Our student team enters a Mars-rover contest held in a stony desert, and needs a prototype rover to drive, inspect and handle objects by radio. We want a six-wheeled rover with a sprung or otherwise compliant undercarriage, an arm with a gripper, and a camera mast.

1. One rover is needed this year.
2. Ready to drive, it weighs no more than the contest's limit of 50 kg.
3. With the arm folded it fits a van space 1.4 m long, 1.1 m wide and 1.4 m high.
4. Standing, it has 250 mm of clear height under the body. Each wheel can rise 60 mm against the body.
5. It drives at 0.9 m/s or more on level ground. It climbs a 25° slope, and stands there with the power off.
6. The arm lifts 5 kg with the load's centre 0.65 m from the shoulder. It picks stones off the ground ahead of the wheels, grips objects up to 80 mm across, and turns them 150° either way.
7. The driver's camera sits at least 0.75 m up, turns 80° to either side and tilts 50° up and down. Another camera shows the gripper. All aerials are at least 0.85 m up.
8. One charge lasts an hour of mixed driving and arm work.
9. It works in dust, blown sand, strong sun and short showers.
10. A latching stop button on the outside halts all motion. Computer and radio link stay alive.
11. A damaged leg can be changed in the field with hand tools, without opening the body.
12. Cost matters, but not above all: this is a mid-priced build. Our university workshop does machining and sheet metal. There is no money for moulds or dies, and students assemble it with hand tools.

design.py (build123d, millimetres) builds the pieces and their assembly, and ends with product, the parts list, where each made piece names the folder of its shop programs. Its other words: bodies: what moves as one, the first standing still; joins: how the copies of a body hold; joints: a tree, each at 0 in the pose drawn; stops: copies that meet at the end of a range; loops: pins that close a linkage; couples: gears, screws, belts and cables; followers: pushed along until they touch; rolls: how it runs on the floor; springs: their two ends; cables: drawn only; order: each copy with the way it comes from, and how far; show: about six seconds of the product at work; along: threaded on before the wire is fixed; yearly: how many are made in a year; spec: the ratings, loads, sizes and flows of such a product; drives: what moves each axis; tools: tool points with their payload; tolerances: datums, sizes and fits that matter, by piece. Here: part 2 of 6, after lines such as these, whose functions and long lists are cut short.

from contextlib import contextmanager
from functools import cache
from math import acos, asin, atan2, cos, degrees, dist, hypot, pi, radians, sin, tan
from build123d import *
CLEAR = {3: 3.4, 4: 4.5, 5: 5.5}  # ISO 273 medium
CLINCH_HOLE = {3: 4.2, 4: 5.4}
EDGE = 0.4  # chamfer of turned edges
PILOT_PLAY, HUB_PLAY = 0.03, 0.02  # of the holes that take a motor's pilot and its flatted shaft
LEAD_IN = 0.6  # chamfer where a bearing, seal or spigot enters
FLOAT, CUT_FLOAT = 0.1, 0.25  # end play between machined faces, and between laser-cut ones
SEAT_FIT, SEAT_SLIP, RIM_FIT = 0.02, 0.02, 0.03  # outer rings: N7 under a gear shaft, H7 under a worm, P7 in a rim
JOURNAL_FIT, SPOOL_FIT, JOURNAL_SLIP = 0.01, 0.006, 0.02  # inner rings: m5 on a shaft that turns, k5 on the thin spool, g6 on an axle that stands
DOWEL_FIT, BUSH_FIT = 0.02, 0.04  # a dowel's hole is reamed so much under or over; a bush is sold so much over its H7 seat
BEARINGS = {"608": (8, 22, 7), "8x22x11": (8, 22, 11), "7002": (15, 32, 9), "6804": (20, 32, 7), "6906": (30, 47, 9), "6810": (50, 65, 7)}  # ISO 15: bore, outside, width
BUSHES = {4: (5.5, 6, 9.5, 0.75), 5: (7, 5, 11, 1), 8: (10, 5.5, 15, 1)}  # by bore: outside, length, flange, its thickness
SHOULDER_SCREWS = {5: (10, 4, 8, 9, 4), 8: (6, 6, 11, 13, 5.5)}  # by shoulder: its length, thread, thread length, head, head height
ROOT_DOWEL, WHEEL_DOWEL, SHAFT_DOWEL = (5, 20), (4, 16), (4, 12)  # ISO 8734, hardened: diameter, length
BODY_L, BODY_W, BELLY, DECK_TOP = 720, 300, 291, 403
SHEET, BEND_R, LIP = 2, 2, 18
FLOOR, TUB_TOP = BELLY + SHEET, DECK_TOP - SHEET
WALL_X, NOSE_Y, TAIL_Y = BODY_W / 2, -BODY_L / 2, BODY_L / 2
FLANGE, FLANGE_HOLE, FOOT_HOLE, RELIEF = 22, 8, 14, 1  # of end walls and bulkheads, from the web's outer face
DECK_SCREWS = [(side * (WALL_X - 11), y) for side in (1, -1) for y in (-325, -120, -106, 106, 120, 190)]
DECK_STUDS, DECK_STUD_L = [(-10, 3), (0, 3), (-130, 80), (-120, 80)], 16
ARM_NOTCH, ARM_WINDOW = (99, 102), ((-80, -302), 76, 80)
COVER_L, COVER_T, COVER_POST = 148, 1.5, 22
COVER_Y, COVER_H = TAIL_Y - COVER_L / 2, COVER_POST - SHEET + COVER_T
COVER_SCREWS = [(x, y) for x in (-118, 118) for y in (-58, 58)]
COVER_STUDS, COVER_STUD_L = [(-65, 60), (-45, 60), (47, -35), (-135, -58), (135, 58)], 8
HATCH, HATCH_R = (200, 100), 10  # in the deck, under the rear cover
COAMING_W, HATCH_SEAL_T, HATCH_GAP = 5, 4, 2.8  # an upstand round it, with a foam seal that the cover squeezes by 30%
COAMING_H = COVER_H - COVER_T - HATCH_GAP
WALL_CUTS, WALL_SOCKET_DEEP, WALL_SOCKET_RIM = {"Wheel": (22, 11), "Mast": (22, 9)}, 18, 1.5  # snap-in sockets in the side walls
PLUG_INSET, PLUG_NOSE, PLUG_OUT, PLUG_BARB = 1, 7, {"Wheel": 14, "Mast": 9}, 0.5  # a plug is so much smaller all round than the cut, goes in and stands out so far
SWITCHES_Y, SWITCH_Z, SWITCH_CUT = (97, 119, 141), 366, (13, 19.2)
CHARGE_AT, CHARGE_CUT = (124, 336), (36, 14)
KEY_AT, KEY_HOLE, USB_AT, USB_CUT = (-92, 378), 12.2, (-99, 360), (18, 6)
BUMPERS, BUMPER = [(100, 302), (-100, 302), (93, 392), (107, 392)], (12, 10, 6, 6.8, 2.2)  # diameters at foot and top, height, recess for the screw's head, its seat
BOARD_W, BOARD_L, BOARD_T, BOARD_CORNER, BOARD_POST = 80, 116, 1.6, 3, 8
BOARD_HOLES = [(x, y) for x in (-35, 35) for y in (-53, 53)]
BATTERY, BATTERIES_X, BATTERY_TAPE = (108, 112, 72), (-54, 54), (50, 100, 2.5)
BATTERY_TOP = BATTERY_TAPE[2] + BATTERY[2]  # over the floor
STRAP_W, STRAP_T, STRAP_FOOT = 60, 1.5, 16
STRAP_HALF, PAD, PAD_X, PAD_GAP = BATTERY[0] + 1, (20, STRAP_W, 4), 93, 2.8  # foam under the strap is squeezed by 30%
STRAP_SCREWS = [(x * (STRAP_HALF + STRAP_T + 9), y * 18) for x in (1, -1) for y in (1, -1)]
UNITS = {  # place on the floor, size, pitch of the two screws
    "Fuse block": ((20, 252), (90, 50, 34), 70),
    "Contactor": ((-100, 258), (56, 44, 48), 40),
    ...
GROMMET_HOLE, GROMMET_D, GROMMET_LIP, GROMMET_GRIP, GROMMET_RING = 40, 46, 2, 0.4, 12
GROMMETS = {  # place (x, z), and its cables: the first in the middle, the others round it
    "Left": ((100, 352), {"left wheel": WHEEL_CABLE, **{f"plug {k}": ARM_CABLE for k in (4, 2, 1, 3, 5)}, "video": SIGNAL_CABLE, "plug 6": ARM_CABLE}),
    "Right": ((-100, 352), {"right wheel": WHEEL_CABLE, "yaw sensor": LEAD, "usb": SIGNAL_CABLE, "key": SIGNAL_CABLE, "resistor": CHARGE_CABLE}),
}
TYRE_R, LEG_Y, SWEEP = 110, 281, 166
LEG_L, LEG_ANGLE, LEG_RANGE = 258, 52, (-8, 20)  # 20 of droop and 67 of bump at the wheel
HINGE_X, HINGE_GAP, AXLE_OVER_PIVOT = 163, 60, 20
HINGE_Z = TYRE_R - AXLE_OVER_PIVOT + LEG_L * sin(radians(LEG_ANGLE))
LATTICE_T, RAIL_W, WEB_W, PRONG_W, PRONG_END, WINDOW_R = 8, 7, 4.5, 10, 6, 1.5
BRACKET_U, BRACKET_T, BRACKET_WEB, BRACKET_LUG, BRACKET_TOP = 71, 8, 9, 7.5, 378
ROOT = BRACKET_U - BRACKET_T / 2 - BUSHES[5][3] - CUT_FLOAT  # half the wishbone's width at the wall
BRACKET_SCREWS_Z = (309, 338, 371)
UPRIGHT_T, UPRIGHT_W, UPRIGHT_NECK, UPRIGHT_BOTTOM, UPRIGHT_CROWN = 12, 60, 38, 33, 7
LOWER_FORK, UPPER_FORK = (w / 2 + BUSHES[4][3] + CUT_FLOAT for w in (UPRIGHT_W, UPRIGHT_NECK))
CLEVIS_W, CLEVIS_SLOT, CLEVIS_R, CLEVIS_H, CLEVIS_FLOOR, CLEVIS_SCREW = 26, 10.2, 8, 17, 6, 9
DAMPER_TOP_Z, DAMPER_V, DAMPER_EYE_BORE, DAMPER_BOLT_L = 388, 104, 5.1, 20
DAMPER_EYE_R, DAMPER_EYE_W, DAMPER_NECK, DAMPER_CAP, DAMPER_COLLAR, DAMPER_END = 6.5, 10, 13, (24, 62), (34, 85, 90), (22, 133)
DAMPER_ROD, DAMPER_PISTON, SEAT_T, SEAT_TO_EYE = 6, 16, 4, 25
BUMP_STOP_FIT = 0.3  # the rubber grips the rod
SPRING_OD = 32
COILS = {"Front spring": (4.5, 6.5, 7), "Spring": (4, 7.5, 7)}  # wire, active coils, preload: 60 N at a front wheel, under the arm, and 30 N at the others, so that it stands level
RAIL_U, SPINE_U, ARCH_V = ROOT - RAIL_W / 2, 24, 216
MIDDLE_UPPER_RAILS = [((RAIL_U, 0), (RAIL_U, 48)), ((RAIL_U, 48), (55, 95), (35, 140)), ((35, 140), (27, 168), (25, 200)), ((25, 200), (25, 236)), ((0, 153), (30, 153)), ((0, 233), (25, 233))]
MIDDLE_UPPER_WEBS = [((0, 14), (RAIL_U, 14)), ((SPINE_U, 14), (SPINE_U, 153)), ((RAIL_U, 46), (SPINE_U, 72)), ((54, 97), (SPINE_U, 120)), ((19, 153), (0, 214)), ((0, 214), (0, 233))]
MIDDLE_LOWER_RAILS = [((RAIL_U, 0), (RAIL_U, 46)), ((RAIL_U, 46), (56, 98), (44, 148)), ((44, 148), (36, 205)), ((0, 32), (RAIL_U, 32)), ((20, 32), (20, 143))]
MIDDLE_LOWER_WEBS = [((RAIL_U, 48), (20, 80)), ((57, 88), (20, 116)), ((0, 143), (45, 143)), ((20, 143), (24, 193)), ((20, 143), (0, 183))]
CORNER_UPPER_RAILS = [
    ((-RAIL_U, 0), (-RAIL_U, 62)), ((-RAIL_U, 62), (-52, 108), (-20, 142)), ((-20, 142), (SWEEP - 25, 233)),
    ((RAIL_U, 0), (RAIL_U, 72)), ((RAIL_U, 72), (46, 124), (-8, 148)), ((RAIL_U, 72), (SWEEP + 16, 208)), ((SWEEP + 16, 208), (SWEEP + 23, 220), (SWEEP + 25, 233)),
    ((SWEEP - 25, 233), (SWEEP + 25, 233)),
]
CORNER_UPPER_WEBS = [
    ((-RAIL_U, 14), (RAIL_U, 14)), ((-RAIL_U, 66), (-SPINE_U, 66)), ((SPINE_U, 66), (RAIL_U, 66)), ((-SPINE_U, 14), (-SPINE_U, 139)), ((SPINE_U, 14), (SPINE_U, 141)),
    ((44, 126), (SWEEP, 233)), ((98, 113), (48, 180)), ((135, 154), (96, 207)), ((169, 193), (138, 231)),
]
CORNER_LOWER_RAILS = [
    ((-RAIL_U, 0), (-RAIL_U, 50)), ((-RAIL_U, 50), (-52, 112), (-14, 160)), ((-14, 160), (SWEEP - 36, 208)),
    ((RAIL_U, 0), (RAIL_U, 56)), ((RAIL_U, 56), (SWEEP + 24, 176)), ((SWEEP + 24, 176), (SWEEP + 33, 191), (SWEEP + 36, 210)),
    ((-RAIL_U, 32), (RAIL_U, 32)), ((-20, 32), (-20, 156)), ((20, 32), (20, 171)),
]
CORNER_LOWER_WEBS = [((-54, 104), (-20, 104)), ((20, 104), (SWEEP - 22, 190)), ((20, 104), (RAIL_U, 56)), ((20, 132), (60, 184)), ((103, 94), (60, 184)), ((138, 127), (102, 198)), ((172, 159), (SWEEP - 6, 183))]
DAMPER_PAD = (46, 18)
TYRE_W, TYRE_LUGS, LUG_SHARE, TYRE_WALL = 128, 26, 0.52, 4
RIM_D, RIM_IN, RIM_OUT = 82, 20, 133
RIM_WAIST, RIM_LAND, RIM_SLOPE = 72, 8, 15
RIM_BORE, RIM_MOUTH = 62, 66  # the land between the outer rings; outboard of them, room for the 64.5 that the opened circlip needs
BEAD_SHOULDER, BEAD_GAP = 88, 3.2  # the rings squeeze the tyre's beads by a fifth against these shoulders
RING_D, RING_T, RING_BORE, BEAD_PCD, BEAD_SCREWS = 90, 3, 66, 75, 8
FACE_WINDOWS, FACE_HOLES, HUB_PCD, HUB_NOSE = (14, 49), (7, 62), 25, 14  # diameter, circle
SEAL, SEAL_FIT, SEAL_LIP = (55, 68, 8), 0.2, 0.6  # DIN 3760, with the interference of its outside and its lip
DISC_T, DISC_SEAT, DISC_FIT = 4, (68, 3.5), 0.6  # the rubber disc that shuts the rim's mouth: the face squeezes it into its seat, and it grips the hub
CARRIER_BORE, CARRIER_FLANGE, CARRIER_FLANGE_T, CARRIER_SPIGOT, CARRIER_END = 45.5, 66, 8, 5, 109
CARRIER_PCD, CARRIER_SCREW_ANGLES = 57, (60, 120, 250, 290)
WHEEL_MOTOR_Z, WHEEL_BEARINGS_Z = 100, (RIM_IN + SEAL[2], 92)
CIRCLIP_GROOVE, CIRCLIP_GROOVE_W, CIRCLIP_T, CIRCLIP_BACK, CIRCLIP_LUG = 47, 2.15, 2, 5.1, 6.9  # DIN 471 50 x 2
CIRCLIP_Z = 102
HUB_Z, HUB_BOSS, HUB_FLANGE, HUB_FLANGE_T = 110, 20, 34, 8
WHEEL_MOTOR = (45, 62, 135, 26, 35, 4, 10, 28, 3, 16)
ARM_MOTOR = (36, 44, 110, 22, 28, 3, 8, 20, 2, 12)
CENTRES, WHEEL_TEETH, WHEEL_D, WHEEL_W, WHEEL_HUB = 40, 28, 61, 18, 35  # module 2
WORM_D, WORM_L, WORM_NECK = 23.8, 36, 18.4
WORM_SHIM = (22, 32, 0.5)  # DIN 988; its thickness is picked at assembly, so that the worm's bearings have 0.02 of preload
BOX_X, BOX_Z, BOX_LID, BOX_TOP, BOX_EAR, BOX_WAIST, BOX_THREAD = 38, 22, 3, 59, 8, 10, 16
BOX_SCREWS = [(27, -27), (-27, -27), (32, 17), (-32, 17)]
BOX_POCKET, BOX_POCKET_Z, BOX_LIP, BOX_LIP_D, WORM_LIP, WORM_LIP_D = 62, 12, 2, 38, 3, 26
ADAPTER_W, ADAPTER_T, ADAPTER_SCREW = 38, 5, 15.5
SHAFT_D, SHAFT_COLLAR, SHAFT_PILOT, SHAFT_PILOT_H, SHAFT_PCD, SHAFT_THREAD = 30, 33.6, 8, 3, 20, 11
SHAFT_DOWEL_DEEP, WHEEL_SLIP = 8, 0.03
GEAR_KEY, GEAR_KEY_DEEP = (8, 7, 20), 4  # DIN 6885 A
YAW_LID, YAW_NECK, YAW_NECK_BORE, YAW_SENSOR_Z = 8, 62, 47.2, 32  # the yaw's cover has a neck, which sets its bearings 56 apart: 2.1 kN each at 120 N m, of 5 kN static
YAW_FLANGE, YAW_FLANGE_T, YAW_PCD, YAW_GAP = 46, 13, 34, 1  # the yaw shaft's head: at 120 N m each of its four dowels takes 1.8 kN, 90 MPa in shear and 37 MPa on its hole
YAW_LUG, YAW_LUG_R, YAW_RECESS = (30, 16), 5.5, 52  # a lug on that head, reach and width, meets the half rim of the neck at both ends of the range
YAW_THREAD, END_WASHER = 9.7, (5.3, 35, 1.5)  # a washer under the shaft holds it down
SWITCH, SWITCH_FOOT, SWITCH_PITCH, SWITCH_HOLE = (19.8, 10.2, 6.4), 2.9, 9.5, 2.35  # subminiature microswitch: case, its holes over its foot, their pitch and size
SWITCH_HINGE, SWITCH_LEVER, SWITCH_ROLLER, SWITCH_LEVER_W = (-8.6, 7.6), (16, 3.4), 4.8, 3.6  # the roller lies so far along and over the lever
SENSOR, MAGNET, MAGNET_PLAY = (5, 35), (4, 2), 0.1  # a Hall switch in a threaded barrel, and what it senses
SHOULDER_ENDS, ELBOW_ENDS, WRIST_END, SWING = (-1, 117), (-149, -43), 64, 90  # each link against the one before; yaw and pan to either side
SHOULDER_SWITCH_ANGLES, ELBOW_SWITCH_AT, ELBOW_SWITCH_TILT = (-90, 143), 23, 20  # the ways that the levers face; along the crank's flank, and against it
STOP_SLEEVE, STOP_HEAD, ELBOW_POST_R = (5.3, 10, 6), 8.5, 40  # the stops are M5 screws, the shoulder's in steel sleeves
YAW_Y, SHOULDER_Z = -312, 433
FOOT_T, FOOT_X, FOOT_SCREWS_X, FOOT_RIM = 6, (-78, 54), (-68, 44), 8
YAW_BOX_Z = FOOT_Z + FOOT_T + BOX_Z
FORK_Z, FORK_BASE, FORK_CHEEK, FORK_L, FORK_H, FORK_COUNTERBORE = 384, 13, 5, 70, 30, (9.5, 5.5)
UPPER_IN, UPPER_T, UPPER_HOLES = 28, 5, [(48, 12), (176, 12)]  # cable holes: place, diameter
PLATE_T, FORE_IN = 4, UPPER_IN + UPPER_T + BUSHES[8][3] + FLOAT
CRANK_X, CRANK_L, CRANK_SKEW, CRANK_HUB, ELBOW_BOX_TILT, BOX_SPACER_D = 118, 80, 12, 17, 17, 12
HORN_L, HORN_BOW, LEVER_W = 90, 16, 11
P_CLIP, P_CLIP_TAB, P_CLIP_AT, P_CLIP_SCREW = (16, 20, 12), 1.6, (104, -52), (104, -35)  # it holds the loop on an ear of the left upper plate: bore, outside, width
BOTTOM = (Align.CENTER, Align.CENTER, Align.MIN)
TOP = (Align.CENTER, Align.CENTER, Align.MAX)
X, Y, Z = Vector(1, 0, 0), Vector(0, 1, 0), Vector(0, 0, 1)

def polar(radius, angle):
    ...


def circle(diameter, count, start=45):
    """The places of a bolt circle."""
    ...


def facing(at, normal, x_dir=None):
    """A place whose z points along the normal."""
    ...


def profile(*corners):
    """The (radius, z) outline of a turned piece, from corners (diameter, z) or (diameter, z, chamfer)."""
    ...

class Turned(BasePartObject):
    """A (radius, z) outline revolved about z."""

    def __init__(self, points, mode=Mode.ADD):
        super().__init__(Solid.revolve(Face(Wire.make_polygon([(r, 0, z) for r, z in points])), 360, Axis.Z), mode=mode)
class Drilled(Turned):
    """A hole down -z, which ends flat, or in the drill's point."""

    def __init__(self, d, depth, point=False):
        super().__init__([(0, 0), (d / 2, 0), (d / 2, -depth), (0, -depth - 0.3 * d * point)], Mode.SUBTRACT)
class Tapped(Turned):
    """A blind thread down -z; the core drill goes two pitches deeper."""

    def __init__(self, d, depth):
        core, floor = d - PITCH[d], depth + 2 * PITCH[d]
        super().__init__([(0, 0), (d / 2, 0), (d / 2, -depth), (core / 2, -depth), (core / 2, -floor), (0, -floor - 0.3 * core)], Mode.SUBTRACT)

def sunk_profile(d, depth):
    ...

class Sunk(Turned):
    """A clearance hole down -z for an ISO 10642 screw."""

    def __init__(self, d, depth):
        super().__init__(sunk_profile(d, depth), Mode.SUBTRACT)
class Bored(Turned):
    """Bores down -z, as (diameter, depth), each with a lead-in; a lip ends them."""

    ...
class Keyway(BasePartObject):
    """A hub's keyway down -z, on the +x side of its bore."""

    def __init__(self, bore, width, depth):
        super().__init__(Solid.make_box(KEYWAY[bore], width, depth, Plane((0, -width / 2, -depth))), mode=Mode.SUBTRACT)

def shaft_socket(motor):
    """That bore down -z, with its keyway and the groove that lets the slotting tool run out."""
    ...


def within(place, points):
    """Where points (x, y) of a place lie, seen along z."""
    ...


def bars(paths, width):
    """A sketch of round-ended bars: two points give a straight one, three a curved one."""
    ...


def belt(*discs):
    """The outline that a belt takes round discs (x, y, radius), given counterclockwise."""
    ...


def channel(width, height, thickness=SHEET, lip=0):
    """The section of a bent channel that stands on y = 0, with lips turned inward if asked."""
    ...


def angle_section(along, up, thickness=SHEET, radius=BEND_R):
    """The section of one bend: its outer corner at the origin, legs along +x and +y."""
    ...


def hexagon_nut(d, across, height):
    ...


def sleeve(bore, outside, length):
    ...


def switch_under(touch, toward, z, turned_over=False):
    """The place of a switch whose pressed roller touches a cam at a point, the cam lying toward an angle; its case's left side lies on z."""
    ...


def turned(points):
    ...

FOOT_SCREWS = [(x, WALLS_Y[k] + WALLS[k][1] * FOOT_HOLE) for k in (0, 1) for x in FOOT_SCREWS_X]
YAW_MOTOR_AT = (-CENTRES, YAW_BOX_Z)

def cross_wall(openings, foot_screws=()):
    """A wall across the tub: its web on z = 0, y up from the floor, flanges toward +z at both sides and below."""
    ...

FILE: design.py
@cache
def make_front_bulkhead():
    with BuildSketch() as openings:
        with Locations(*[(x, z - FLOOR) for x, z in (YAW_MOTOR_AT, *[at for at, _ in GROMMETS.values()])]):
            Circle(GROMMET_HOLE / 2)
    return cross_wall(openings.sketch, FOOT_SCREWS_X)


@cache
def make_deck():
    with BuildPart() as deck:
        with BuildSketch():
            RectangleRounded(BODY_W, BODY_L, 2)
            with Locations((0, NOSE_Y)):
                RectangleRounded(ARM_NOTCH[0], 2 * ARM_NOTCH[1], 6, mode=Mode.SUBTRACT)
            with Locations(ARM_WINDOW[0]):
                RectangleRounded(*ARM_WINDOW[1:], 4, mode=Mode.SUBTRACT)
            with Locations((0, COVER_Y)):
                RectangleRounded(*HATCH, HATCH_R, mode=Mode.SUBTRACT)
                with Locations(*COVER_SCREWS):
                    Circle(CLINCH_HOLE[3] / 2, mode=Mode.SUBTRACT)
            with Locations(*DECK_SCREWS):
                Circle(CLEAR[3] / 2, mode=Mode.SUBTRACT)
            with Locations(*DECK_STUDS):
                Circle(1.5, mode=Mode.SUBTRACT)
        extrude(amount=SHEET)
    return deck.part


def hatch_frame(height):
    with BuildPart() as frame:
        with BuildSketch():
            RectangleRounded(HATCH[0] + 2 * COAMING_W, HATCH[1] + 2 * COAMING_W, HATCH_R + COAMING_W)
            RectangleRounded(*HATCH, HATCH_R, mode=Mode.SUBTRACT)
        extrude(amount=height)
    return frame.part


@cache
def make_coaming():
    return hatch_frame(COAMING_H)


@cache
def make_hatch_seal():
    return hatch_frame(HATCH_SEAL_T)


@cache
def make_rear_cover():
    """A pan, open side up."""
    corner = COVER_T + BEND_R
    with BuildPart() as cover:
        with BuildSketch(Plane.XZ):
            add(channel(BODY_W, COVER_H, COVER_T))
        extrude(amount=COVER_L / 2 - corner - RELIEF, both=True)
        with BuildSketch(Plane.YZ):
            add(channel(COVER_L, COVER_H, COVER_T))
        extrude(amount=BODY_W / 2 - corner - RELIEF, both=True)
        with Locations(*[(0, side * (COVER_L - COVER_T) / 2, corner + RELIEF) for side in (1, -1)]):
            Box(BODY_W - 2 * COVER_T, COVER_T, COVER_H - corner - RELIEF, align=BOTTOM)  # the end flanges reach into the corners
        with Locations(*[(side * (BODY_W - COVER_T) / 2, 0, corner + RELIEF) for side in (1, -1)]):
            Box(COVER_T, COVER_L - 2 * COVER_T - 1, COVER_H - corner - RELIEF, align=BOTTOM)
        with Locations(*COVER_SCREWS):
            Hole(CLEAR[3] / 2)
        with Locations(*[(x, -y) for x, y in COVER_STUDS]):
            Hole(1.5)
    return cover.part


@cache
def make_bumper():  # its washer is drawn with it
    foot, top, height, recess, seat = BUMPER
    return turned(profile((3.3, 0), (foot, 0), (top, height, 0.6), (recess, height), (recess, seat), (3.3, seat)))


# ======== Electrics in the body
@cache
def make_battery():
    with BuildPart() as battery:
        Box(*BATTERY, align=BOTTOM)
        fillet(battery.edges().filter_by(Axis.Y), 3)
    return battery.part


@cache
def make_battery_strap():
    half, top = STRAP_HALF, BATTERY_TOP + PAD_GAP + STRAP_T
    with BuildPart() as strap:
        with BuildSketch(Plane.XZ):
            with Locations(Location((0, top), 180)):
                add(channel(2 * (half + STRAP_T), top / 2, STRAP_T))
            with Locations((half, 0)):
                add(angle_section(STRAP_T + STRAP_FOOT, top / 2, STRAP_T))
            mirror(about=Plane.YZ)
        extrude(amount=STRAP_W / 2, both=True)
        with Locations(*STRAP_SCREWS):
            Hole(CLEAR[4] / 2)
    return strap.part


def strip(size):
    """Its sticky face is z = 0."""
    with BuildPart() as part:
        Box(*size, align=TOP)
    return part.part


@cache
def make_battery_pad():
    return strip(PAD)


@cache
def make_battery_tape():  # its hook half and its loop half are drawn as one
    return strip(BATTERY_TAPE)


@cache
def make_motor_board():
    with BuildPart() as board:
        with BuildSketch():
            RectangleRounded(BOARD_W, BOARD_L, BOARD_CORNER)
            with Locations(*BOARD_HOLES):
                Circle(1.6, mode=Mode.SUBTRACT)
        extrude(amount=BOARD_T)
    return board.part


def floor_unit(name, top):
    """A bought case on two M4 screws, with what stands on it as a sketch."""
    _, (length, width, height), pitch = UNITS[name]
    with BuildPart() as unit:
        with BuildSketch():
            RectangleRounded(length, width, 4)
        extrude(amount=height - 8)
        extrude(Pos(0, 0, height - 8) * top, amount=8, dir=Z)
        with Locations(*[facing((side * pitch / 2, 0, 0), -Z) for side in (1, -1)]):
            Drilled(4, 8)
    return unit.part


@cache
def make_fuse_block():
    with BuildSketch() as fuses:
        with GridLocations(10, 0, 8, 1):
            Rectangle(5, 19)
    return floor_unit("Fuse block", fuses.sketch)


@cache
def make_contactor():
    with BuildSketch() as studs:
        with GridLocations(26, 0, 2, 1):
            RegularPolygon(6, 6)
    return floor_unit("Contactor", studs.sketch)


@cache
def make_converter():
    with BuildSketch() as fins:
        with GridLocations(7, 0, 8, 1):
            Rectangle(2, 62)
    return floor_unit("Converter", fins.sketch)


@cache
def make_computer():
    with BuildSketch() as fins:
        with GridLocations(0, 7, 1, 7):
            Rectangle(70, 2)
    return floor_unit("Computer", fins.sketch)


@cache
def make_standby_fuses():
    with BuildSketch() as fuses:
        with GridLocations(0, 9, 1, 3):
            Rectangle(19, 5)
    return floor_unit("Standby fuses", fuses.sketch)


@cache
def make_precharger():
    with BuildSketch() as resistor:
        RectangleRounded(28, 14, 2)
    return floor_unit("Precharger", resistor.sketch)


@cache
def make_charge_diode():
    with BuildSketch() as tabs:
        with GridLocations(16, 0, 2, 1):
            Rectangle(1, 6.3)
    return floor_unit("Charge diode", tabs.sketch)


@cache
def make_brake_chopper():
    with BuildSketch() as fins:
        with GridLocations(0, 7, 1, 5):
            Rectangle(30, 2)
    return floor_unit("Brake chopper", fins.sketch)


@cache
def make_brake_resistor():
    with BuildSketch() as fins:
        with GridLocations(6, 0, 5, 1):
            Rectangle(2, 58)
    return floor_unit("Brake resistor", fins.sketch)


def snap_in(cut, rim, depth):
    """The case of a part that snaps into a cut-out from the front, the panel's face on z = 0."""
    with BuildPart() as case:
        with BuildSketch():
            RectangleRounded(cut[0] + 2 * rim, cut[1] + 2 * rim, 1)
        extrude(amount=2)
        Box(cut[0] - 0.2, cut[1] - 0.2, depth, align=TOP)
        with BuildSketch(Plane.YZ):
            Polygon((0, -SHEET - 0.1), (cut[1] / 2 + 0.5, -SHEET - 0.1), (cut[1] / 2 - 0.1, -SHEET - 4), (0, -SHEET - 4), align=None)  # the barbs
            mirror(about=Plane.YZ)
        extrude(amount=cut[0] / 4, both=True)
    return case.part


@cache
def make_rocker_switch():
    with BuildPart() as switch:
        add(snap_in(SWITCH_CUT, 1.5, 13))
        with BuildSketch(Plane.YZ):
            Polygon((-8, 2), (8, 2), (8, 3), (0, 3.5), (-8, 6), align=None)
        extrude(amount=5.5, both=True)
        with Locations((0, 0, -13), (0, 7, -13)):
            Box(4.8, 0.8, 7, align=TOP)
    return switch.part


@cache
def make_charge_socket():
    with BuildPart() as socket:
        add(snap_in(CHARGE_CUT, 2, 16))
        with Locations((0, 0, 2)):
            Box(CHARGE_CUT[0] - 6, CHARGE_CUT[1] - 5, 9, align=TOP, mode=Mode.SUBTRACT)
    return socket.part


@cache
def make_usb_socket():
    with BuildPart() as socket:
        add(snap_in(USB_CUT, 1, 18))
        with Locations((0, 0, 2)):
            Box(12.5, 4.6, 4, align=TOP, mode=Mode.SUBTRACT)
    return socket.part


def plug_nose(kind, play):
    """What goes into a wall socket, with the barbs of its latch; the wall's face is z = 0."""
    width, height = (size - 2 * PLUG_INSET + 2 * play for size in WALL_CUTS[kind])
    with BuildPart() as nose:
        with Locations((0, 0, -PLUG_NOSE)):
            Box(width, height, PLUG_NOSE + PLUG_OUT[kind], align=BOTTOM)
        with BuildSketch(Plane.XZ):
            Polygon((0, play - 1), (width / 2 + PLUG_BARB, play - 1), (width / 2, -4), (0, -4), align=None)
            mirror(about=Plane.YZ)
        extrude(amount=height / 4 + play, both=True)
    return nose.part


@cache
def make_wall_socket(kind):
    with BuildPart() as socket:
        add(snap_in(WALL_CUTS[kind], WALL_SOCKET_RIM, WALL_SOCKET_DEEP))
        add(plug_nose(kind, FLOAT / 2), mode=Mode.SUBTRACT)
    return socket.part


@cache
def make_wall_plug(kind):
    with BuildPart() as plug:
        add(plug_nose(kind, 0))
        chamfer(plug.edges().group_by(Axis.Z)[0] + plug.edges().group_by(Axis.Z)[-1], LEAD_IN)
    return plug.part


@cache
def make_key_switch():
    with BuildPart() as switch:
        Turned(profile((0, -22), (12, -22), (12, 0), (16, 0), (16, 3, 1), (0, 3)))
        with Locations(Location((0, 0, 3), 45)):
            Box(3, 13, 7, align=BOTTOM)
    return switch.part


@cache
def make_key_switch_nut():
    return hexagon_nut(12, 14, 2)


@cache
def make_arm_socket():
    """GX20: the flange bears on the wall's inside at z = 0."""
    return turned(profile((0, -13), (14, -13), (14, -8.5), (20, -8.5), (20, -2.5), (24, -2.5), (24, 0), (20, 0), (20, 13, EDGE), (17, 13), (17, 1), (0, 1)))


@cache
def make_arm_socket_nut():
    return hexagon_nut(20, 23, 2)


@cache
def make_arm_plug():
    """GX20, with its ring and cable clamp, drawn as it sits on the socket."""
    with BuildPart() as plug:
        Turned(profile((0, 1.2), (16.8, 1.2), (16.8, 13), (20, 13), (20, 4.5), (23.5, 4.5), (23.5, 17, 1), (21, 17), (21, 33), (14, 37), (14, 44, 1), (8, 44), (8, 36), (0, 36)))
        with Locations(*[(side * 8, 0, 40.5) for side in (1, -1)]):
            Box(5, 5, 5)
    return plug.part


@cache
def make_stop_button():
    return turned(profile((0, -47), (20, -47), (20, -13), (22, -13), (22, 0), (29.5, 0), (29.5, 11, 1), (18.4, 11), (18.4, 5), (0, 5)))


@cache
def make_stop_button_head():
    with BuildPart() as head:
        Turned(profile((0, 10), (18, 10), (18, 20), (40, 20), (40, 39), (0, 39)))
        fillet(head.edges().group_by(Axis.Z)[-1], 9)
    return head.part


@cache
def make_stop_button_nut():
    return hexagon_nut(22, 27, 6)


# ======== Legs
def both_sides(paths):
    return [*paths, *[tuple((-u, v) for u, v in path) for path in paths]]


def with_round_windows(face):
    """The face with the corners of its windows rounded, wherever the edges are long enough."""
    windows = []
    for wire in face.inner_wires():
        window = Face(wire)
        for corner in [v.center() for v in window.vertices()] if window.area > 30 else ():
            try:
                rounder = window.fillet_2d(WINDOW_R, [window.vertices().sort_by_distance(corner)[0]])
                window = rounder if rounder.is_valid and rounder.area < window.area else window
            except Exception:
                continue
        windows += [window.outer_wire()] if window.area > 30 else []
    return Face(face.outer_wire(), windows)


def wishbone(rails, webs, sweep, lower):
    """A lattice plate: the hinge lies on x, the wheel's end at y = LEG_L."""
    fork = LOWER_FORK if lower else UPPER_FORK
    fork_start = ARCH_V if lower else 229.5
    with BuildSketch() as flat:
        add(bars(rails, RAIL_W))
        add(bars(webs, WEB_W))
        with Locations(*[(side * (ROOT - PRONG_W / 2), 8) for side in (1, -1)]):
            RectangleRounded(PRONG_W, 16 + 2 * PRONG_END, 1.5)
        with Locations(*[(sweep + side * (fork + PRONG_W / 2), fork_start) for side in (1, -1)]):
            Rectangle(PRONG_W, LEG_L + PRONG_END - fork_start, align=(Align.CENTER, Align.MIN))
        if lower:
            with Locations((sweep, ARCH_V)):  # the arch goes round the motor
                with BuildSketch(mode=Mode.PRIVATE) as arch:
                    Circle(fork + PRONG_W)
                    Rectangle(4 * fork, 2 * fork, align=(Align.CENTER, Align.MIN), mode=Mode.SUBTRACT)
                add(arch.sketch)
                Circle(fork, mode=Mode.SUBTRACT)
            with Locations((0, DAMPER_V)):
                Rectangle(*DAMPER_PAD)
    with BuildPart() as plate:
        extrude(with_round_windows(flat.face()), amount=LATTICE_T / 2, both=True)
        with Locations(*[facing((side * ROOT, 0, 0), side * X) for side in (1, -1)]):
            Drilled(ROOT_DOWEL[0] - DOWEL_FIT, PRONG_W)  # reamed
        with Locations(*[facing((sweep + side * (fork + PRONG_W), LEG_L, 0), side * X) for side in (1, -1)]):
            Drilled(WHEEL_DOWEL[0] - DOWEL_FIT, PRONG_W)  # reamed
        if lower:
            with Locations((CLEVIS_SCREW, DAMPER_V), (-CLEVIS_SCREW, DAMPER_V)):
                Hole(CLEAR[4] / 2)
    return plate.part


@cache
def make_middle_upper_wishbone():
    return wishbone(both_sides(MIDDLE_UPPER_RAILS), both_sides(MIDDLE_UPPER_WEBS), 0, False)


@cache
def make_middle_lower_wishbone():
    return wishbone(both_sides(MIDDLE_LOWER_RAILS), both_sides(MIDDLE_LOWER_WEBS), 0, True)


@cache
def make_corner_upper_wishbone():
    return wishbone(CORNER_UPPER_RAILS, CORNER_UPPER_WEBS, SWEEP, False)


@cache
def make_corner_lower_wishbone():
    return wishbone(CORNER_LOWER_RAILS, CORNER_LOWER_WEBS, SWEEP, True)


@cache
def make_leg_bracket():
    """x out from the wall, y up from the lower hinge."""
    reach, top = HINGE_X - WALL_X, BRACKET_TOP - HINGE_Z
    with BuildPart() as bracket:
        with BuildSketch() as flat:
            with Locations((0, -BRACKET_LUG)):
                Rectangle(BRACKET_WEB, top + BRACKET_LUG, align=(Align.MIN, Align.MIN))
            with Locations((0, 0), (0, HINGE_GAP)):
                Rectangle(reach, 2 * BRACKET_LUG, align=(Align.MIN, Align.CENTER))
            with Locations((reach, 0), (reach, HINGE_GAP)):
                Circle(BRACKET_LUG)
            fillet(flat.vertices().filter_by(lambda v: abs(v.X - BRACKET_WEB) < 0.01 and v.Y > 0), 3)
            with Locations((reach, 0), (reach, HINGE_GAP)):
                Circle(BUSHES[5][0] / 2, mode=Mode.SUBTRACT)
        extrude(amount=BRACKET_T / 2, both=True)
        with Locations(*[facing((0, z - HINGE_Z, 0), -X) for z in BRACKET_SCREWS_Z]):
            Drilled(CLEAR[4], BRACKET_WEB + 1)
    return bracket.part


@cache
def make_damper_clevis():
    """It stands on z = 0, its bolt along y."""
    with BuildPart() as clevis:
        Box(2 * CLEVIS_R, CLEVIS_W, CLEVIS_H + CLEVIS_R - 1, align=BOTTOM)
        fillet(clevis.edges().filter_by(Axis.Y).group_by(Axis.Z)[-1], CLEVIS_R - 2)
        with Locations((0, 0, CLEVIS_FLOOR)):
            Box(2 * CLEVIS_R, CLEVIS_SLOT, CLEVIS_H + CLEVIS_R, align=BOTTOM, mode=Mode.SUBTRACT)
        for side, d in ((-1, DAMPER_EYE_BORE), (1, SHOULDER_SCREWS[5][1])):  # the far ear is tapped
            with Locations(facing((0, side * CLEVIS_W / 2, CLEVIS_H), side * Y)):
                Drilled(d, CLEVIS_W / 2)
        with Locations(*[facing((0, side * CLEVIS_SCREW, 0), -Z) for side in (1, -1)]):
            Tapped(4, 9.5)
    return clevis.part

@cache
def make_upright():
    """The axle on z, y up."""
    top = HINGE_GAP - AXLE_OVER_PIVOT
    with BuildPart() as upright:
        with BuildSketch() as flat:
            half, neck = UPRIGHT_W / 2, UPRIGHT_NECK / 2
            Polygon((0, -UPRIGHT_BOTTOM), (half - 6, -UPRIGHT_BOTTOM), (half, 6 - UPRIGHT_BOTTOM), (half, 14), (neck, top - 9), (neck, top + UPRIGHT_CROWN), (0, top + UPRIGHT_CROWN), align=None)
            mirror(about=Plane.YZ)
            fillet(flat.vertices().filter_by(lambda v: abs(v.X) > 1 and abs(v.Y - top + 9) < 0.1), 8)
            Circle(BEARINGS["6810"][0] / 2, mode=Mode.SUBTRACT)
            with Locations(*[polar(CARRIER_PCD / 2, a) for a in CARRIER_SCREW_ANGLES]):
                Circle(CLEAR[3] / 2, mode=Mode.SUBTRACT)
        extrude(amount=UPRIGHT_T / 2, both=True)
        for width, y in ((UPRIGHT_W, -AXLE_OVER_PIVOT), (UPRIGHT_NECK, top)):  # right through: with the wheel off, a punch drives the dowels inward, clear of the prongs
            with Locations(facing((width / 2, y, 0), X)):
                Drilled(BUSHES[4][0], width)
    return upright.part


def damper_foot(lift=0):
    """Where the damper's lower eye lies, (x, z), with the leg lifted by so many degrees."""
    over, a = LATTICE_T / 2 + CLEVIS_H, radians(LEG_ANGLE - lift)
    return HINGE_X + DAMPER_V * cos(a) + over * sin(a), HINGE_Z - DAMPER_V * sin(a) + over * cos(a)


DAMPER_TOP = (WALL_X + CLEVIS_H, DAMPER_TOP_Z)
DAMPER_L = dist(DAMPER_TOP, damper_foot())
DROOP, BUMP = (dist(DAMPER_TOP, damper_foot(lift)) - DAMPER_L for lift in LEG_RANGE)
SEAT_Z = DAMPER_L - SEAT_TO_EYE
SPRING_L = SEAT_Z - DAMPER_COLLAR[2]
PISTON_Z = DAMPER_END[1] - 6 - DROOP


def damper_eye(z):
    with BuildPart() as eye:
        with Locations(facing((0, 0, z), Y)):
            Cylinder(DAMPER_EYE_R, DAMPER_EYE_W)
    return eye.part


@cache
def make_damper_body():
    """z runs down the damper from its upper eye."""
    (cap, cap_z), (collar, collar_z, spring_z), (tube, end) = DAMPER_CAP, DAMPER_COLLAR, DAMPER_END
    with BuildPart() as body:
        Turned(profile(
            (0, 3), (9, 3), (9, 12), (DAMPER_NECK, 14), (DAMPER_NECK, cap_z), (cap, cap_z + 5), (cap, collar_z), (collar, collar_z, 1), (collar, spring_z), (tube, spring_z), (tube, end),
            (DAMPER_ROD + 0.1, end), (DAMPER_ROD + 0.1, end - 6), (DAMPER_PISTON + 0.1, end - 6), (DAMPER_PISTON + 0.1, spring_z), (0, spring_z),
        ))
        add(damper_eye(0))
        with Locations(facing((0, 0, 0), Y)):
            Cylinder(DAMPER_EYE_BORE / 2, 2 * DAMPER_EYE_W, mode=Mode.SUBTRACT)
    return body.part


@cache
def make_damper_rod():
    return turned(profile((0, PISTON_Z - 5), (DAMPER_PISTON, PISTON_Z - 5), (DAMPER_PISTON, PISTON_Z), (DAMPER_ROD, PISTON_Z), (DAMPER_ROD, SEAT_Z + 10), (0, SEAT_Z + 10)))


@cache
def make_bump_stop():
    return sleeve(DAMPER_ROD - BUMP_STOP_FIT, 18, SEAT_Z - DAMPER_END[1] + BUMP)


@cache
def make_spring_seat():
    """The lower eye, screwed on the rod."""
    with BuildPart() as seat:
        Turned(profile((DAMPER_ROD, SEAT_Z), (SPRING_OD + 1, SEAT_Z), (SPRING_OD + 1, SEAT_Z + SEAT_T, 1), (14, SEAT_Z + SEAT_T + 3), (9, SEAT_Z + 13), (9, DAMPER_L - 3), (0, DAMPER_L - 3), (0, SEAT_Z + 11), (DAMPER_ROD, SEAT_Z + 11)))
        add(damper_eye(DAMPER_L))
        with Locations(facing((0, 0, DAMPER_L), Y)):
            Cylinder(DAMPER_EYE_BORE / 2, 2 * DAMPER_EYE_W, mode=Mode.SUBTRACT)
    return seat.part


def coil_spring(name):  # drawn as the tube that its coils fill
    return sleeve(SPRING_OD - 2 * COILS[name][0], SPRING_OD, SPRING_L)


@cache
def make_spring():
    return coil_spring("Spring")


@cache
def make_front_spring():
    return coil_spring("Front spring")


# ======== Wheels
TYRE_Z, BEAD = (RIM_IN + RIM_OUT) / 2, (RIM_OUT - RIM_IN) / 2
AXLE_D, _, WHEEL_BEARING_W = BEARINGS["6810"]
WHEEL_SPACER_Z = WHEEL_BEARINGS_Z[1] + WHEEL_BEARING_W
AXLE_SEAT, WHEEL_BORE = AXLE_D - JOURNAL_SLIP, BEARINGS["6810"][1] - RIM_FIT
FLANGE_Z = UPRIGHT_T / 2


def carcass(inset, bead):
    """The tyre's section, (radius, z), that much inside its skin."""
    seat, side, crown = RIM_D / 2, TYRE_W / 2 - 4 - inset, TYRE_R - 7 - inset
    foot, shoulder = (RING_D / 2 + 1 + inset, bead), (TYRE_R - 20 - inset, side - 8)
    with BuildSketch() as section:
        with BuildLine():
            for way in (1, -1):
                Line((seat, way * bead), (foot[0], way * bead))
                ThreePointArc((foot[0], way * bead), (70, way * side), (shoulder[0], way * shoulder[1]))
            ThreePointArc(shoulder, (crown, 0), (shoulder[0], -shoulder[1]))
            Line((seat, bead), (seat, -bead))
        make_face()
    return section.sketch


def tread_bar(way, long):
    """One bar from the middle over the shoulder; long and short ones take turns."""
    end = [(TYRE_R - 27, TYRE_W / 2), (TYRE_R - 36, TYRE_W / 2 - 3), (TYRE_R - 36, TYRE_W / 2 - 6)] if long else [(TYRE_R - 21, TYRE_W / 2 - 7), (TYRE_R - 23, TYRE_W / 2 - 11)]
    shoulder = (TYRE_R - 14, TYRE_W / 2 - 7) if long else (TYRE_R - 12, TYRE_W / 2 - 12)
    at = lambda p: (p[0], way * p[1])
    with BuildPart() as bar:
        with BuildSketch(Plane.XZ):
            with BuildLine():
                ThreePointArc(at((TYRE_R, 0)), at((TYRE_R - 3, 32)), at(shoulder))
                Polyline(*map(at, [shoulder, *end, (TYRE_R - 22, TYRE_W / 2 - 13), (TYRE_R - 13, 32), (TYRE_R - 9, 0), (TYRE_R, 0)]))
            make_face()
        revolve(axis=Axis.Z, revolution_arc=LUG_SHARE * 360 / TYRE_LUGS - 0.5)
    return bar.part


@cache
def make_tyre():
    step = 360 / TYRE_LUGS
    with BuildPart() as tyre:
        with BuildSketch(Plane.XZ):
            add(carcass(0, BEAD))
            with Locations((TYRE_R - 5.5, 0)):
                Rectangle(9, 7)  # the rib round the middle
            add(carcass(TYRE_WALL, BEAD - TYRE_WALL), mode=Mode.SUBTRACT)
        revolve(axis=Axis.Z)
        shapes = {(way, long): tread_bar(way, long) for way in (1, -1) for long in (0, 1)}
        add([Rot(0, 0, (k + (way < 0) / 2) * step) * shapes[way, k % 2] for way in (1, -1) for k in range(TYRE_LUGS)])
    return tyre.part


@cache
def make_tyre_foam():
    with BuildPart() as foam:
        with BuildSketch(Plane.XZ):
            add(carcass(TYRE_WALL + 0.3, BEAD - TYRE_WALL))
        revolve(axis=Axis.Z)
    return foam.part


RIM = profile(  # a bearing goes in from each end; the land between them holds the rim both ways, whatever its fit
    (SEAL[1], RIM_IN, LEAD_IN), (RIM_D, RIM_IN, LEAD_IN), (RIM_D, RIM_IN + BEAD_GAP), (BEAD_SHOULDER, RIM_IN + BEAD_GAP, EDGE), (BEAD_SHOULDER, RIM_IN + RIM_LAND), (RIM_WAIST, RIM_IN + RIM_LAND + RIM_SLOPE),
    (RIM_WAIST, RIM_OUT - RIM_LAND - RIM_SLOPE), (BEAD_SHOULDER, RIM_OUT - RIM_LAND), (BEAD_SHOULDER, RIM_OUT - BEAD_GAP, EDGE), (RIM_D, RIM_OUT - BEAD_GAP),
    (RIM_D, RIM_OUT, LEAD_IN), (DISC_SEAT[0], RIM_OUT, EDGE), (DISC_SEAT[0], RIM_OUT - DISC_SEAT[1]), (RIM_MOUTH, RIM_OUT - DISC_SEAT[1]),
    (RIM_MOUTH, WHEEL_SPACER_Z + 2), (WHEEL_BORE, WHEEL_SPACER_Z), (WHEEL_BORE, WHEEL_BEARINGS_Z[1]), (RIM_BORE, WHEEL_BEARINGS_Z[1]),
    (RIM_BORE, WHEEL_BEARINGS_Z[0] + WHEEL_BEARING_W), (WHEEL_BORE, WHEEL_BEARINGS_Z[0] + WHEEL_BEARING_W), (WHEEL_BORE, WHEEL_BEARINGS_Z[0], LEAD_IN), (SEAL[1], WHEEL_BEARINGS_Z[0]),
)
CARRIER = profile(
    (CARRIER_BORE, FLANGE_Z - CARRIER_SPIGOT, EDGE), (AXLE_D - 0.04, FLANGE_Z - CARRIER_SPIGOT, LEAD_IN), (AXLE_D - 0.04, FLANGE_Z), (CARRIER_FLANGE, FLANGE_Z, EDGE), (CARRIER_FLANGE, FLANGE_Z + CARRIER_FLANGE_T, EDGE),
    (SEAL[0], FLANGE_Z + CARRIER_FLANGE_T), (SEAL[0], WHEEL_BEARINGS_Z[0], LEAD_IN), (AXLE_SEAT, WHEEL_BEARINGS_Z[0]), (AXLE_SEAT, CIRCLIP_Z), (CIRCLIP_GROOVE, CIRCLIP_Z), (CIRCLIP_GROOVE, CIRCLIP_Z + CIRCLIP_GROOVE_W),
    (AXLE_SEAT, CIRCLIP_Z + CIRCLIP_GROOVE_W), (AXLE_SEAT, CARRIER_END, LEAD_IN), (WHEEL_MOTOR[3] + 0.1, CARRIER_END, EDGE), (WHEEL_MOTOR[3] + 0.1, WHEEL_MOTOR_Z, EDGE), (CARRIER_BORE, WHEEL_MOTOR_Z),
)
HUB = profile((0, HUB_Z), (HUB_BOSS, HUB_Z, EDGE), (HUB_BOSS, RIM_OUT - HUB_FLANGE_T), (HUB_FLANGE, RIM_OUT - HUB_FLANGE_T, EDGE), (HUB_FLANGE, RIM_OUT, EDGE), (HUB_NOSE, RIM_OUT), (HUB_NOSE, RIM_OUT + RING_T + 3, 2), (0, RIM_OUT + RING_T + 3))
WHEEL_SPACER_L = CIRCLIP_Z - WHEEL_SPACER_Z - FLOAT
WHEEL_SPACER = profile((AXLE_D + 0.2, 0), (AXLE_D + 4, 0, EDGE), (AXLE_D + 4, WHEEL_SPACER_L, EDGE), (AXLE_D + 0.2, WHEEL_SPACER_L))  # it keeps the circlip's lugs off the outer ring
BEAD_PLACES = circle(BEAD_PCD, BEAD_SCREWS, 180 / BEAD_SCREWS)


@cache
def make_rim():
    with BuildPart() as rim:
        Turned(RIM)
        with Locations(*[facing((*xy, z), way * Z) for xy in BEAD_PLACES for z, way in ((RIM_IN, -1), (RIM_OUT, 1))]):
            Tapped(3, 8)
    return rim.part


@cache
def make_motor_carrier():
    with BuildPart() as carrier:
        Turned(CARRIER)
        with Locations(*[(*xy, CARRIER_END) for xy in circle(WHEEL_MOTOR[4], 4)]):
            Drilled(CLEAR[4], CARRIER_END - WHEEL_MOTOR_Z)
        with Locations(*[facing((*polar(CARRIER_PCD / 2, a), FLANGE_Z), -Z) for a in CARRIER_SCREW_ANGLES]):
            Drilled(3, CARRIER_FLANGE_T)  # tapped through
    return carrier.part


@cache
def make_wheel_hub():
    with BuildPart() as hub:
        Turned(HUB)
        with Locations(facing((0, 0, HUB_Z), -Z, X)):
            add(shaft_socket(WHEEL_MOTOR), mode=Mode.SUBTRACT)
        with Locations(*[(*xy, RIM_OUT) for xy in circle(HUB_PCD, 4)]):
            Drilled(4, HUB_FLANGE_T)  # tapped through
    return hub.part


@cache
def make_wheel_spacer():
    return turned(WHEEL_SPACER)


@cache
def make_wheel_seal():
    shaft, outside, width = SEAL[0] - SEAL_LIP, SEAL[1] + SEAL_FIT, SEAL[2]
    return turned(profile((shaft + 2, 0), (outside, 0), (outside, width, LEAD_IN), (outside - 5, width), (outside - 5, 2), (shaft + 4, 2), (shaft + 4, width - 1.5), (shaft + 2, width - 1.5), (shaft, width - 3)))


@cache
def make_closing_disc():
    return sleeve(HUB_FLANGE - DISC_FIT, DISC_SEAT[0] + DISC_FIT, DISC_T)


@cache
def make_bead_ring():
    with BuildPart() as ring:
        with BuildSketch():
            Circle(RING_D / 2)
            Circle(RING_BORE / 2, mode=Mode.SUBTRACT)
            with Locations(*BEAD_PLACES):
                Circle(CLEAR[3] / 2, mode=Mode.SUBTRACT)
        extrude(amount=RING_T)
    return ring.part


@cache
def make_wheel_face():
    with BuildPart() as face:
        with BuildSketch():
            Circle(RING_D / 2)
            Circle(HUB_NOSE / 2 + 0.15, mode=Mode.SUBTRACT)
            for d, places in ((FACE_WINDOWS[0], circle(FACE_WINDOWS[1], 4, 0)), (FACE_HOLES[0], circle(FACE_HOLES[1], 4)), (CLEAR[4], circle(HUB_PCD, 4)), (CLEAR[3], BEAD_PLACES)):
                with Locations(*places):
                    Circle(d / 2, mode=Mode.SUBTRACT)
        extrude(amount=RING_T)
    return face.part


# ======== Worm gearbox
BOX_SPLIT, BOX_SPIGOT = BOX_Z - BOX_LID, BOX_POCKET - 0.06
SEAT_END = BOX_Z - BOX_LIP
RING_Z = SEAT_END - BEARINGS["6906"][2]
KEY_Z = RING_Z - FLOAT - GEAR_KEY[2] / 2  # the middle of key and hub
HUB_LOW, HUB_HIGH = (KEY_Z + way * GEAR_KEY[2] / 2 for way in (-1, 1))
YAW_FACE = FORK_Z - YAW_BOX_Z
YAW_HEAD_Z, YAW_TOP = YAW_FACE - YAW_FLANGE_T, YAW_FACE - YAW_GAP
YAW_FLOOR, YAW_RIM_Y = YAW_HEAD_Z - YAW_GAP, (YAW_LUG[1] + FLOAT) / 2
YAW_RING_Z = YAW_FLOOR - BOX_Z + RING_Z
WORM_JOURNAL, WORM_BEARING_W, SHAFT_JOURNAL = BEARINGS["7002"][0] + JOURNAL_FIT, BEARINGS["7002"][2], SHAFT_D + JOURNAL_FIT
WORM_SEAT, SHAFT_SEAT = BEARINGS["7002"][1] + SEAT_SLIP, BEARINGS["6906"][1] - SEAT_FIT
WORM_BEARINGS_X = (WORM_LIP - BOX_X, BOX_X - WORM_BEARING_W - WORM_SHIM[2])  # face to face; they slide in, and the motor adapter clamps them against the housing's lip
ADAPTER_SCREWS = [(x * ADAPTER_SCREW, y * ADAPTER_SCREW) for x in (1, -1) for y in (1, -1)]
SHAFT_SCREWS, SHAFT_DOWELS = circle(SHAFT_PCD, 4), circle(SHAFT_PCD, 2, 0)  # the dowels carry the torque
LINK_FITS = (SHAFT_PILOT, SHAFT_DOWEL[0] + DOWEL_FIT)  # a link's reamed holes, for a shaft's pilot and dowels
YAW_SCREWS, YAW_DOWELS, YAW_DOWEL = circle(YAW_PCD, 4), circle(YAW_PCD, 4, 0), ROOT_DOWEL
WORM = profile(
    (0, WORM_BEARINGS_X[0]), (WORM_JOURNAL, WORM_BEARINGS_X[0], LEAD_IN), (WORM_JOURNAL, WORM_BEARINGS_X[0] + WORM_BEARING_W), (WORM_NECK, WORM_BEARINGS_X[0] + WORM_BEARING_W), (WORM_NECK, -WORM_L / 2),
    (WORM_D, 2 - WORM_L / 2), (WORM_D, WORM_L / 2 - 2), (WORM_NECK, WORM_L / 2), (WORM_NECK, WORM_BEARINGS_X[1]), (WORM_JOURNAL, WORM_BEARINGS_X[1]), (WORM_JOURNAL, BOX_X, LEAD_IN), (0, BOX_X),
)
WORM_WHEEL = profile(
    (SHAFT_D + WHEEL_SLIP, HUB_LOW, LEAD_IN), (WHEEL_HUB, HUB_LOW), (WHEEL_HUB, -WHEEL_W / 2), (WHEEL_D, -WHEEL_W / 2), (WHEEL_D, WHEEL_W / 2), (WHEEL_HUB, WHEEL_W / 2), (WHEEL_HUB, HUB_HIGH), (SHAFT_D + WHEEL_SLIP, HUB_HIGH, LEAD_IN),
)
YAW_MAGNET = Rot(0, 0, -SWING) * facing((0, SHAFT_D / 2, YAW_SENSOR_Z), Y)  # it comes before the sensor at the left end of the range only


def ring_profile(bore, outside, length):
    return profile((bore, 0), (outside, 0, 0.2), (outside, length, 0.2), (bore, length))


SHAFT_RING = ring_profile(SHAFT_D + 0.1, SHAFT_COLLAR, YAW_RING_Z - HUB_HIGH - FLOAT)
THRUST_RING = ring_profile(SHAFT_D + 0.1, SHAFT_COLLAR, RING_Z + HUB_LOW)
BOX_SPACER = ring_profile(CLEAR[5], BOX_SPACER_D, UPPER_IN - BOX_Z)


def box_outline():
    right = [(*BOX_SCREWS[0], BOX_EAR), (BOX_X - BOX_EAR, BOX_WAIST, BOX_EAR), (BOX_X - 2, BOX_TOP - 2, 2)]
    return belt(*right, *[(-x, y, r) for x, y, r in reversed(right)])


@cache
def make_gear_housing():
    with BuildPart() as housing:
        extrude(Pos(0, 0, -BOX_Z) * box_outline(), amount=BOX_Z + BOX_SPLIT, dir=Z)
        with Locations((0, 0, BOX_SPLIT)):
            Bored((BOX_POCKET, BOX_SPLIT + BOX_POCKET_Z), (SHAFT_SEAT, BOX_SPLIT + SEAT_END), lip=(BOX_LIP_D, BOX_SPLIT + BOX_Z))
        with Locations(facing((BOX_X, CENTRES, 0), X, Y)):
            Bored((WORM_SEAT, 2 * BOX_X - WORM_LIP), lip=(WORM_LIP_D, 2 * BOX_X))
            with Locations(*ADAPTER_SCREWS):
                Tapped(3, 8)
        with Locations(*[facing((*xy, z), way * Z) for xy in BOX_SCREWS for z, way in ((BOX_SPLIT, 1), (-BOX_Z, -1))]):
            Tapped(5, BOX_THREAD)
    return housing.part


def gear_cover(lid, top, neck):
    """A lid with a spigot, and perhaps a neck; the bearing lies under its top."""
    seat = top - BOX_LIP - BEARINGS["6906"][2]
    bores = [(YAW_NECK_BORE, seat - BOX_POCKET_Z)] * bool(neck) + [(SHAFT_SEAT, top - BOX_LIP - BOX_POCKET_Z)]
    with BuildPart() as cover:
        extrude(Pos(0, 0, BOX_SPLIT) * box_outline(), amount=lid, dir=Z)
        Turned(profile((0, BOX_POCKET_Z), (BOX_SPIGOT, BOX_POCKET_Z, LEAD_IN), (BOX_SPIGOT, BOX_SPLIT), (0, BOX_SPLIT)))
        if neck:
            Turned(profile((0, BOX_SPLIT), (neck, BOX_SPLIT), (neck, top), (0, top)))
            with Locations(facing((0, neck / 2, YAW_SENSOR_Z), Y)):
                Drilled(SENSOR[0], neck / 2)  # tapped through
        with Locations(facing((0, 0, BOX_POCKET_Z), -Z)):
            Bored(*bores, lip=(BOX_LIP_D, top - BOX_POCKET_Z))
        with Locations(*[(*xy, BOX_SPLIT + lid) for xy in BOX_SCREWS]):
            Drilled(CLEAR[5], lid)
    return cover.part


@cache
def make_gear_cover():
    return gear_cover(BOX_LID, BOX_Z, 0)


@cache
def make_yaw_cover():
    with BuildPart() as cover:
        add(gear_cover(YAW_LID, YAW_FLOOR, YAW_NECK))
        with BuildSketch(Plane.XY.offset(YAW_FLOOR)):
            Circle(YAW_NECK / 2)
            Circle(YAW_RECESS / 2, mode=Mode.SUBTRACT)
            with Locations((0, YAW_RIM_Y)):
                Rectangle(YAW_NECK, YAW_NECK, align=(Align.CENTER, Align.MIN), mode=Mode.INTERSECT)
        extrude(amount=YAW_TOP - YAW_FLOOR)
    return cover.part


def motor_holes(motor, depth, start=45):
    """A motor's pilot bore and sunk screws, down -z; the motor lies behind."""
    with BuildPart() as holes:
        Cylinder((motor[3] + PILOT_PLAY) / 2, depth, align=TOP)
        with Locations(*circle(motor[4], 4, start)):
            Turned(sunk_profile(motor[5], depth))
    return holes.part


@cache
def make_motor_adapter():
    """z = 0 lies on the housing."""
    with BuildPart() as adapter:
        with BuildSketch():
            RectangleRounded(ADAPTER_W, ADAPTER_W, 2)
            with Locations(*ADAPTER_SCREWS):
                Circle(CLEAR[3] / 2, mode=Mode.SUBTRACT)
        extrude(amount=ADAPTER_T)
        with Locations(facing((0, 0, 0), -Z)):
            add(motor_holes(ARM_MOTOR, ADAPTER_T, 0), mode=Mode.SUBTRACT)
    return adapter.part


@cache
def make_worm():  # drawn to its pitch cylinder
    with BuildPart() as worm:
        Turned(WORM)
        with Locations((0, 0, BOX_X)):
            add(shaft_socket(ARM_MOTOR), mode=Mode.SUBTRACT)
    return worm.part


@cache
def make_worm_wheel():  # drawn to the pitch surface of its throat, which wraps the worm
    with BuildPart() as wheel:
        Turned(WORM_WHEEL)
        Torus(CENTRES, WORM_D / 2 + FLOAT, mode=Mode.SUBTRACT)
        with Locations((0, 0, HUB_HIGH)):
            Keyway(SHAFT_D, GEAR_KEY[0], GEAR_KEY[2])
    return wheel.part


def shaft_end(z, way):
    """A face that carries a link, from its pilot outward."""
    return [(0, z + way * SHAFT_PILOT_H), (SHAFT_PILOT - 0.04, z + way * SHAFT_PILOT_H, EDGE), (SHAFT_PILOT - 0.04, z)]


def shaft_profile(half):
    return profile(
        *shaft_end(-half, -1), (SHAFT_JOURNAL, -half, LEAD_IN), (SHAFT_JOURNAL, -RING_Z), (SHAFT_COLLAR, -RING_Z), (SHAFT_COLLAR, HUB_LOW), (SHAFT_JOURNAL, HUB_LOW), (SHAFT_JOURNAL, half, LEAD_IN),
        *reversed(shaft_end(half, 1)),
    )


def yaw_shaft_profile(head):
    shoulder = YAW_FLOOR - BOX_LIP
    return profile(
        (0, -SEAT_END), (SHAFT_JOURNAL, -SEAT_END, LEAD_IN), (SHAFT_JOURNAL, shoulder), (SHAFT_COLLAR, shoulder), (SHAFT_COLLAR, YAW_HEAD_Z), (head, YAW_HEAD_Z), (head, YAW_FACE),
        *reversed(shaft_end(YAW_FACE, 1)),
    )


SHAFTS = {"Shoulder": UPPER_IN, "Elbow": FORE_IN}  # from the middle to each link


def link_faces(half):
    return [facing((0, 0, way * half), way * Z, X) for way in (-1, 1)]


def keyed_shaft(outline):
    with BuildPart() as shaft:
        Turned(outline)
        with BuildSketch(Plane.YZ.offset(SHAFT_D / 2 - GEAR_KEY_DEEP)):
            with Locations((0, KEY_Z)):
                SlotOverall(GEAR_KEY[2], GEAR_KEY[0], rotation=90)
        extrude(amount=2 * GEAR_KEY_DEEP, mode=Mode.SUBTRACT)
    return shaft.part


def gear_shaft(half):
    with BuildPart() as shaft:
        add(keyed_shaft(shaft_profile(half)))
        with Locations(*link_faces(half)):
            with Locations(*SHAFT_SCREWS):
                Tapped(5, SHAFT_THREAD)
            with Locations(*SHAFT_DOWELS):
                Drilled(SHAFT_DOWEL[0] - DOWEL_FIT, SHAFT_DOWEL_DEEP + 1, point=True)  # reamed
    return shaft.part


@cache
def make_yaw_shaft():
    reach, width = YAW_LUG
    with BuildPart() as shaft:
        add(keyed_shaft(yaw_shaft_profile(YAW_FLANGE)))
        with BuildSketch(Plane.XY.offset(YAW_HEAD_Z)) as head:
            Circle(YAW_FLANGE / 2)
            Rectangle(width, reach, align=(Align.CENTER, Align.MAX))
            fillet(head.vertices().group_by(Axis.Y)[1], YAW_LUG_R)
        extrude(amount=YAW_FLANGE_T)
        with Locations(YAW_MAGNET * Pos(0, 0, EDGE)):
            Drilled(MAGNET[0] + MAGNET_PLAY, MAGNET[1] + 2 * EDGE, point=True)
        with Locations(*[(*xy, YAW_FACE) for xy in YAW_SCREWS]):
            Tapped(5, YAW_THREAD)
        with Locations(*[(*xy, YAW_FACE) for xy in YAW_DOWELS]):
            Drilled(YAW_DOWEL[0] - DOWEL_FIT, YAW_DOWEL[1] / 2 + 1, point=True)  # reamed
        with Locations(facing((0, 0, -SEAT_END), -Z)):
            Tapped(5, SHAFT_THREAD)
    return shaft.part


@cache
def make_shoulder_shaft():
    return gear_shaft(SHAFTS["Shoulder"])


@cache
def make_elbow_shaft():
    return gear_shaft(SHAFTS["Elbow"])


@cache
def make_shaft_ring():
    return turned(SHAFT_RING)


@cache
def make_thrust_ring():
    return turned(THRUST_RING)


@cache
def make_box_spacer():
    return turned(BOX_SPACER)


# ======== Turret and upper arm
YAW_BOX = facing((0, YAW_Y, YAW_BOX_Z), Z, Y)
ELBOW_BOX_IN_ARM = Pos(CRANK_X, 0) * Rot(180, 0, 0) * Rot(0, 0, -ELBOW_BOX_TILT)
ELBOW_BOX_MOUNTS = BOX_SCREWS[1:3]
FORK_GAP = 2 * BOX_Z + FLOAT
PIVOT_HOLE = SHOULDER_SCREWS[8][1] + 0.1
CRANK_TIP = CRANK_L - 28  # where its flanks end
P_CLIP_SEAT = UPPER_IN + UPPER_T + 2 * STOP_SLEEVE[2]  # on two sleeves, clear of the crank
P_CLIP_Z = -P_CLIP_SEAT - P_CLIP[1] / 2

# The shoulder stops on two of its gear housing's screws, on both sides; the same heads press its switches.
SHOULDER_POSTS = BOX_SCREWS[1:3]  # in the box: the one ahead, the one behind
SHOULDER_TRACKS = [[within(Rot(0, 0, way * lead - end), [(-x, y)])[0] for lead in (0, 15, 30)] for (x, y), end, way in zip(SHOULDER_POSTS, SHOULDER_ENDS, (-1, 1))]  # over the upper plate, from the stop outward
# The elbow's cranks stop with their flanks on screw heads in the upper plates.
CRANK_ENDS = [end + 180 + CRANK_SKEW for end in ELBOW_ENDS]
FLANK_SLOPE = degrees(asin((CRANK_HUB - LEVER_W / 2) / CRANK_TIP))
POST_LEAD = degrees(asin((CRANK_HUB + STOP_HEAD / 2) / ELBOW_POST_R)) - FLANK_SLOPE
ELBOW_POSTS = within(Pos(CRANK_X, 0), [polar(ELBOW_POST_R, end + way * POST_LEAD) for end, way in zip(CRANK_ENDS, (-1, 1))])
FOLDED_FLANK = Location((CRANK_X, 0), CRANK_ENDS[0] + FLANK_SLOPE) * Pos(0, -CRANK_HUB)


def switch_at_post(track, toward, turned_over):
    touch = Vector(track[0]) - Vector(polar(STOP_HEAD / 2, toward))
    return switch_under(tuple(touch)[:2], toward, UPPER_SWITCH_Z, turned_over)


UPPER_SWITCH_Z = -UPPER_IN - UPPER_T - SWITCH[2]
UPPER_SWITCHES = {  # outside the left plate
    "shoulder down": switch_at_post(SHOULDER_TRACKS[0], SHOULDER_SWITCH_ANGLES[0], False),
    "shoulder up": switch_at_post(SHOULDER_TRACKS[1], SHOULDER_SWITCH_ANGLES[1], True),
    "elbow folded": FOLDED_FLANK * Location((ELBOW_SWITCH_AT, -SWITCH_ROLLER / 2), -ELBOW_SWITCH_TILT) * switch_under((0, SWITCH_ROLLER / 2), 90, UPPER_SWITCH_Z, True),
}


def shaft_holes():
    with BuildSketch() as holes:
        Circle(LINK_FITS[0] / 2)
        with Locations(*SHAFT_SCREWS):
            Circle(CLEAR[5] / 2)
        with Locations(*SHAFT_DOWELS):
            Circle(LINK_FITS[1] / 2)
    return holes.sketch


@cache
def make_foot_plate():
    """It lies on the flanges of two walls and carries the yaw gearbox."""
    (_, front), (_, back) = FOOT_SCREWS[0], FOOT_SCREWS[-1]
    with BuildPart() as foot:
        with BuildSketch():
            with Locations((sum(FOOT_X) / 2, (front + back) / 2)):
                RectangleRounded(FOOT_X[1] - FOOT_X[0], back - front + 2 * FOOT_RIM, 5)
            with Locations((sum(FOOT_X) / 2, back - 26)):
                RectangleRounded(80, 40, 8, mode=Mode.SUBTRACT)
            with Locations((0, YAW_Y)):
                Circle(BOX_LIP_D / 2, mode=Mode.SUBTRACT)
            with Locations(*FOOT_SCREWS):
                Circle(2.5, mode=Mode.SUBTRACT)  # tapped through
        extrude(amount=FOOT_T)
        with Locations(*[facing((*xy, 0), -Z) for xy in within(YAW_BOX, BOX_SCREWS)]):
            Sunk(5, FOOT_T)
    return foot.part
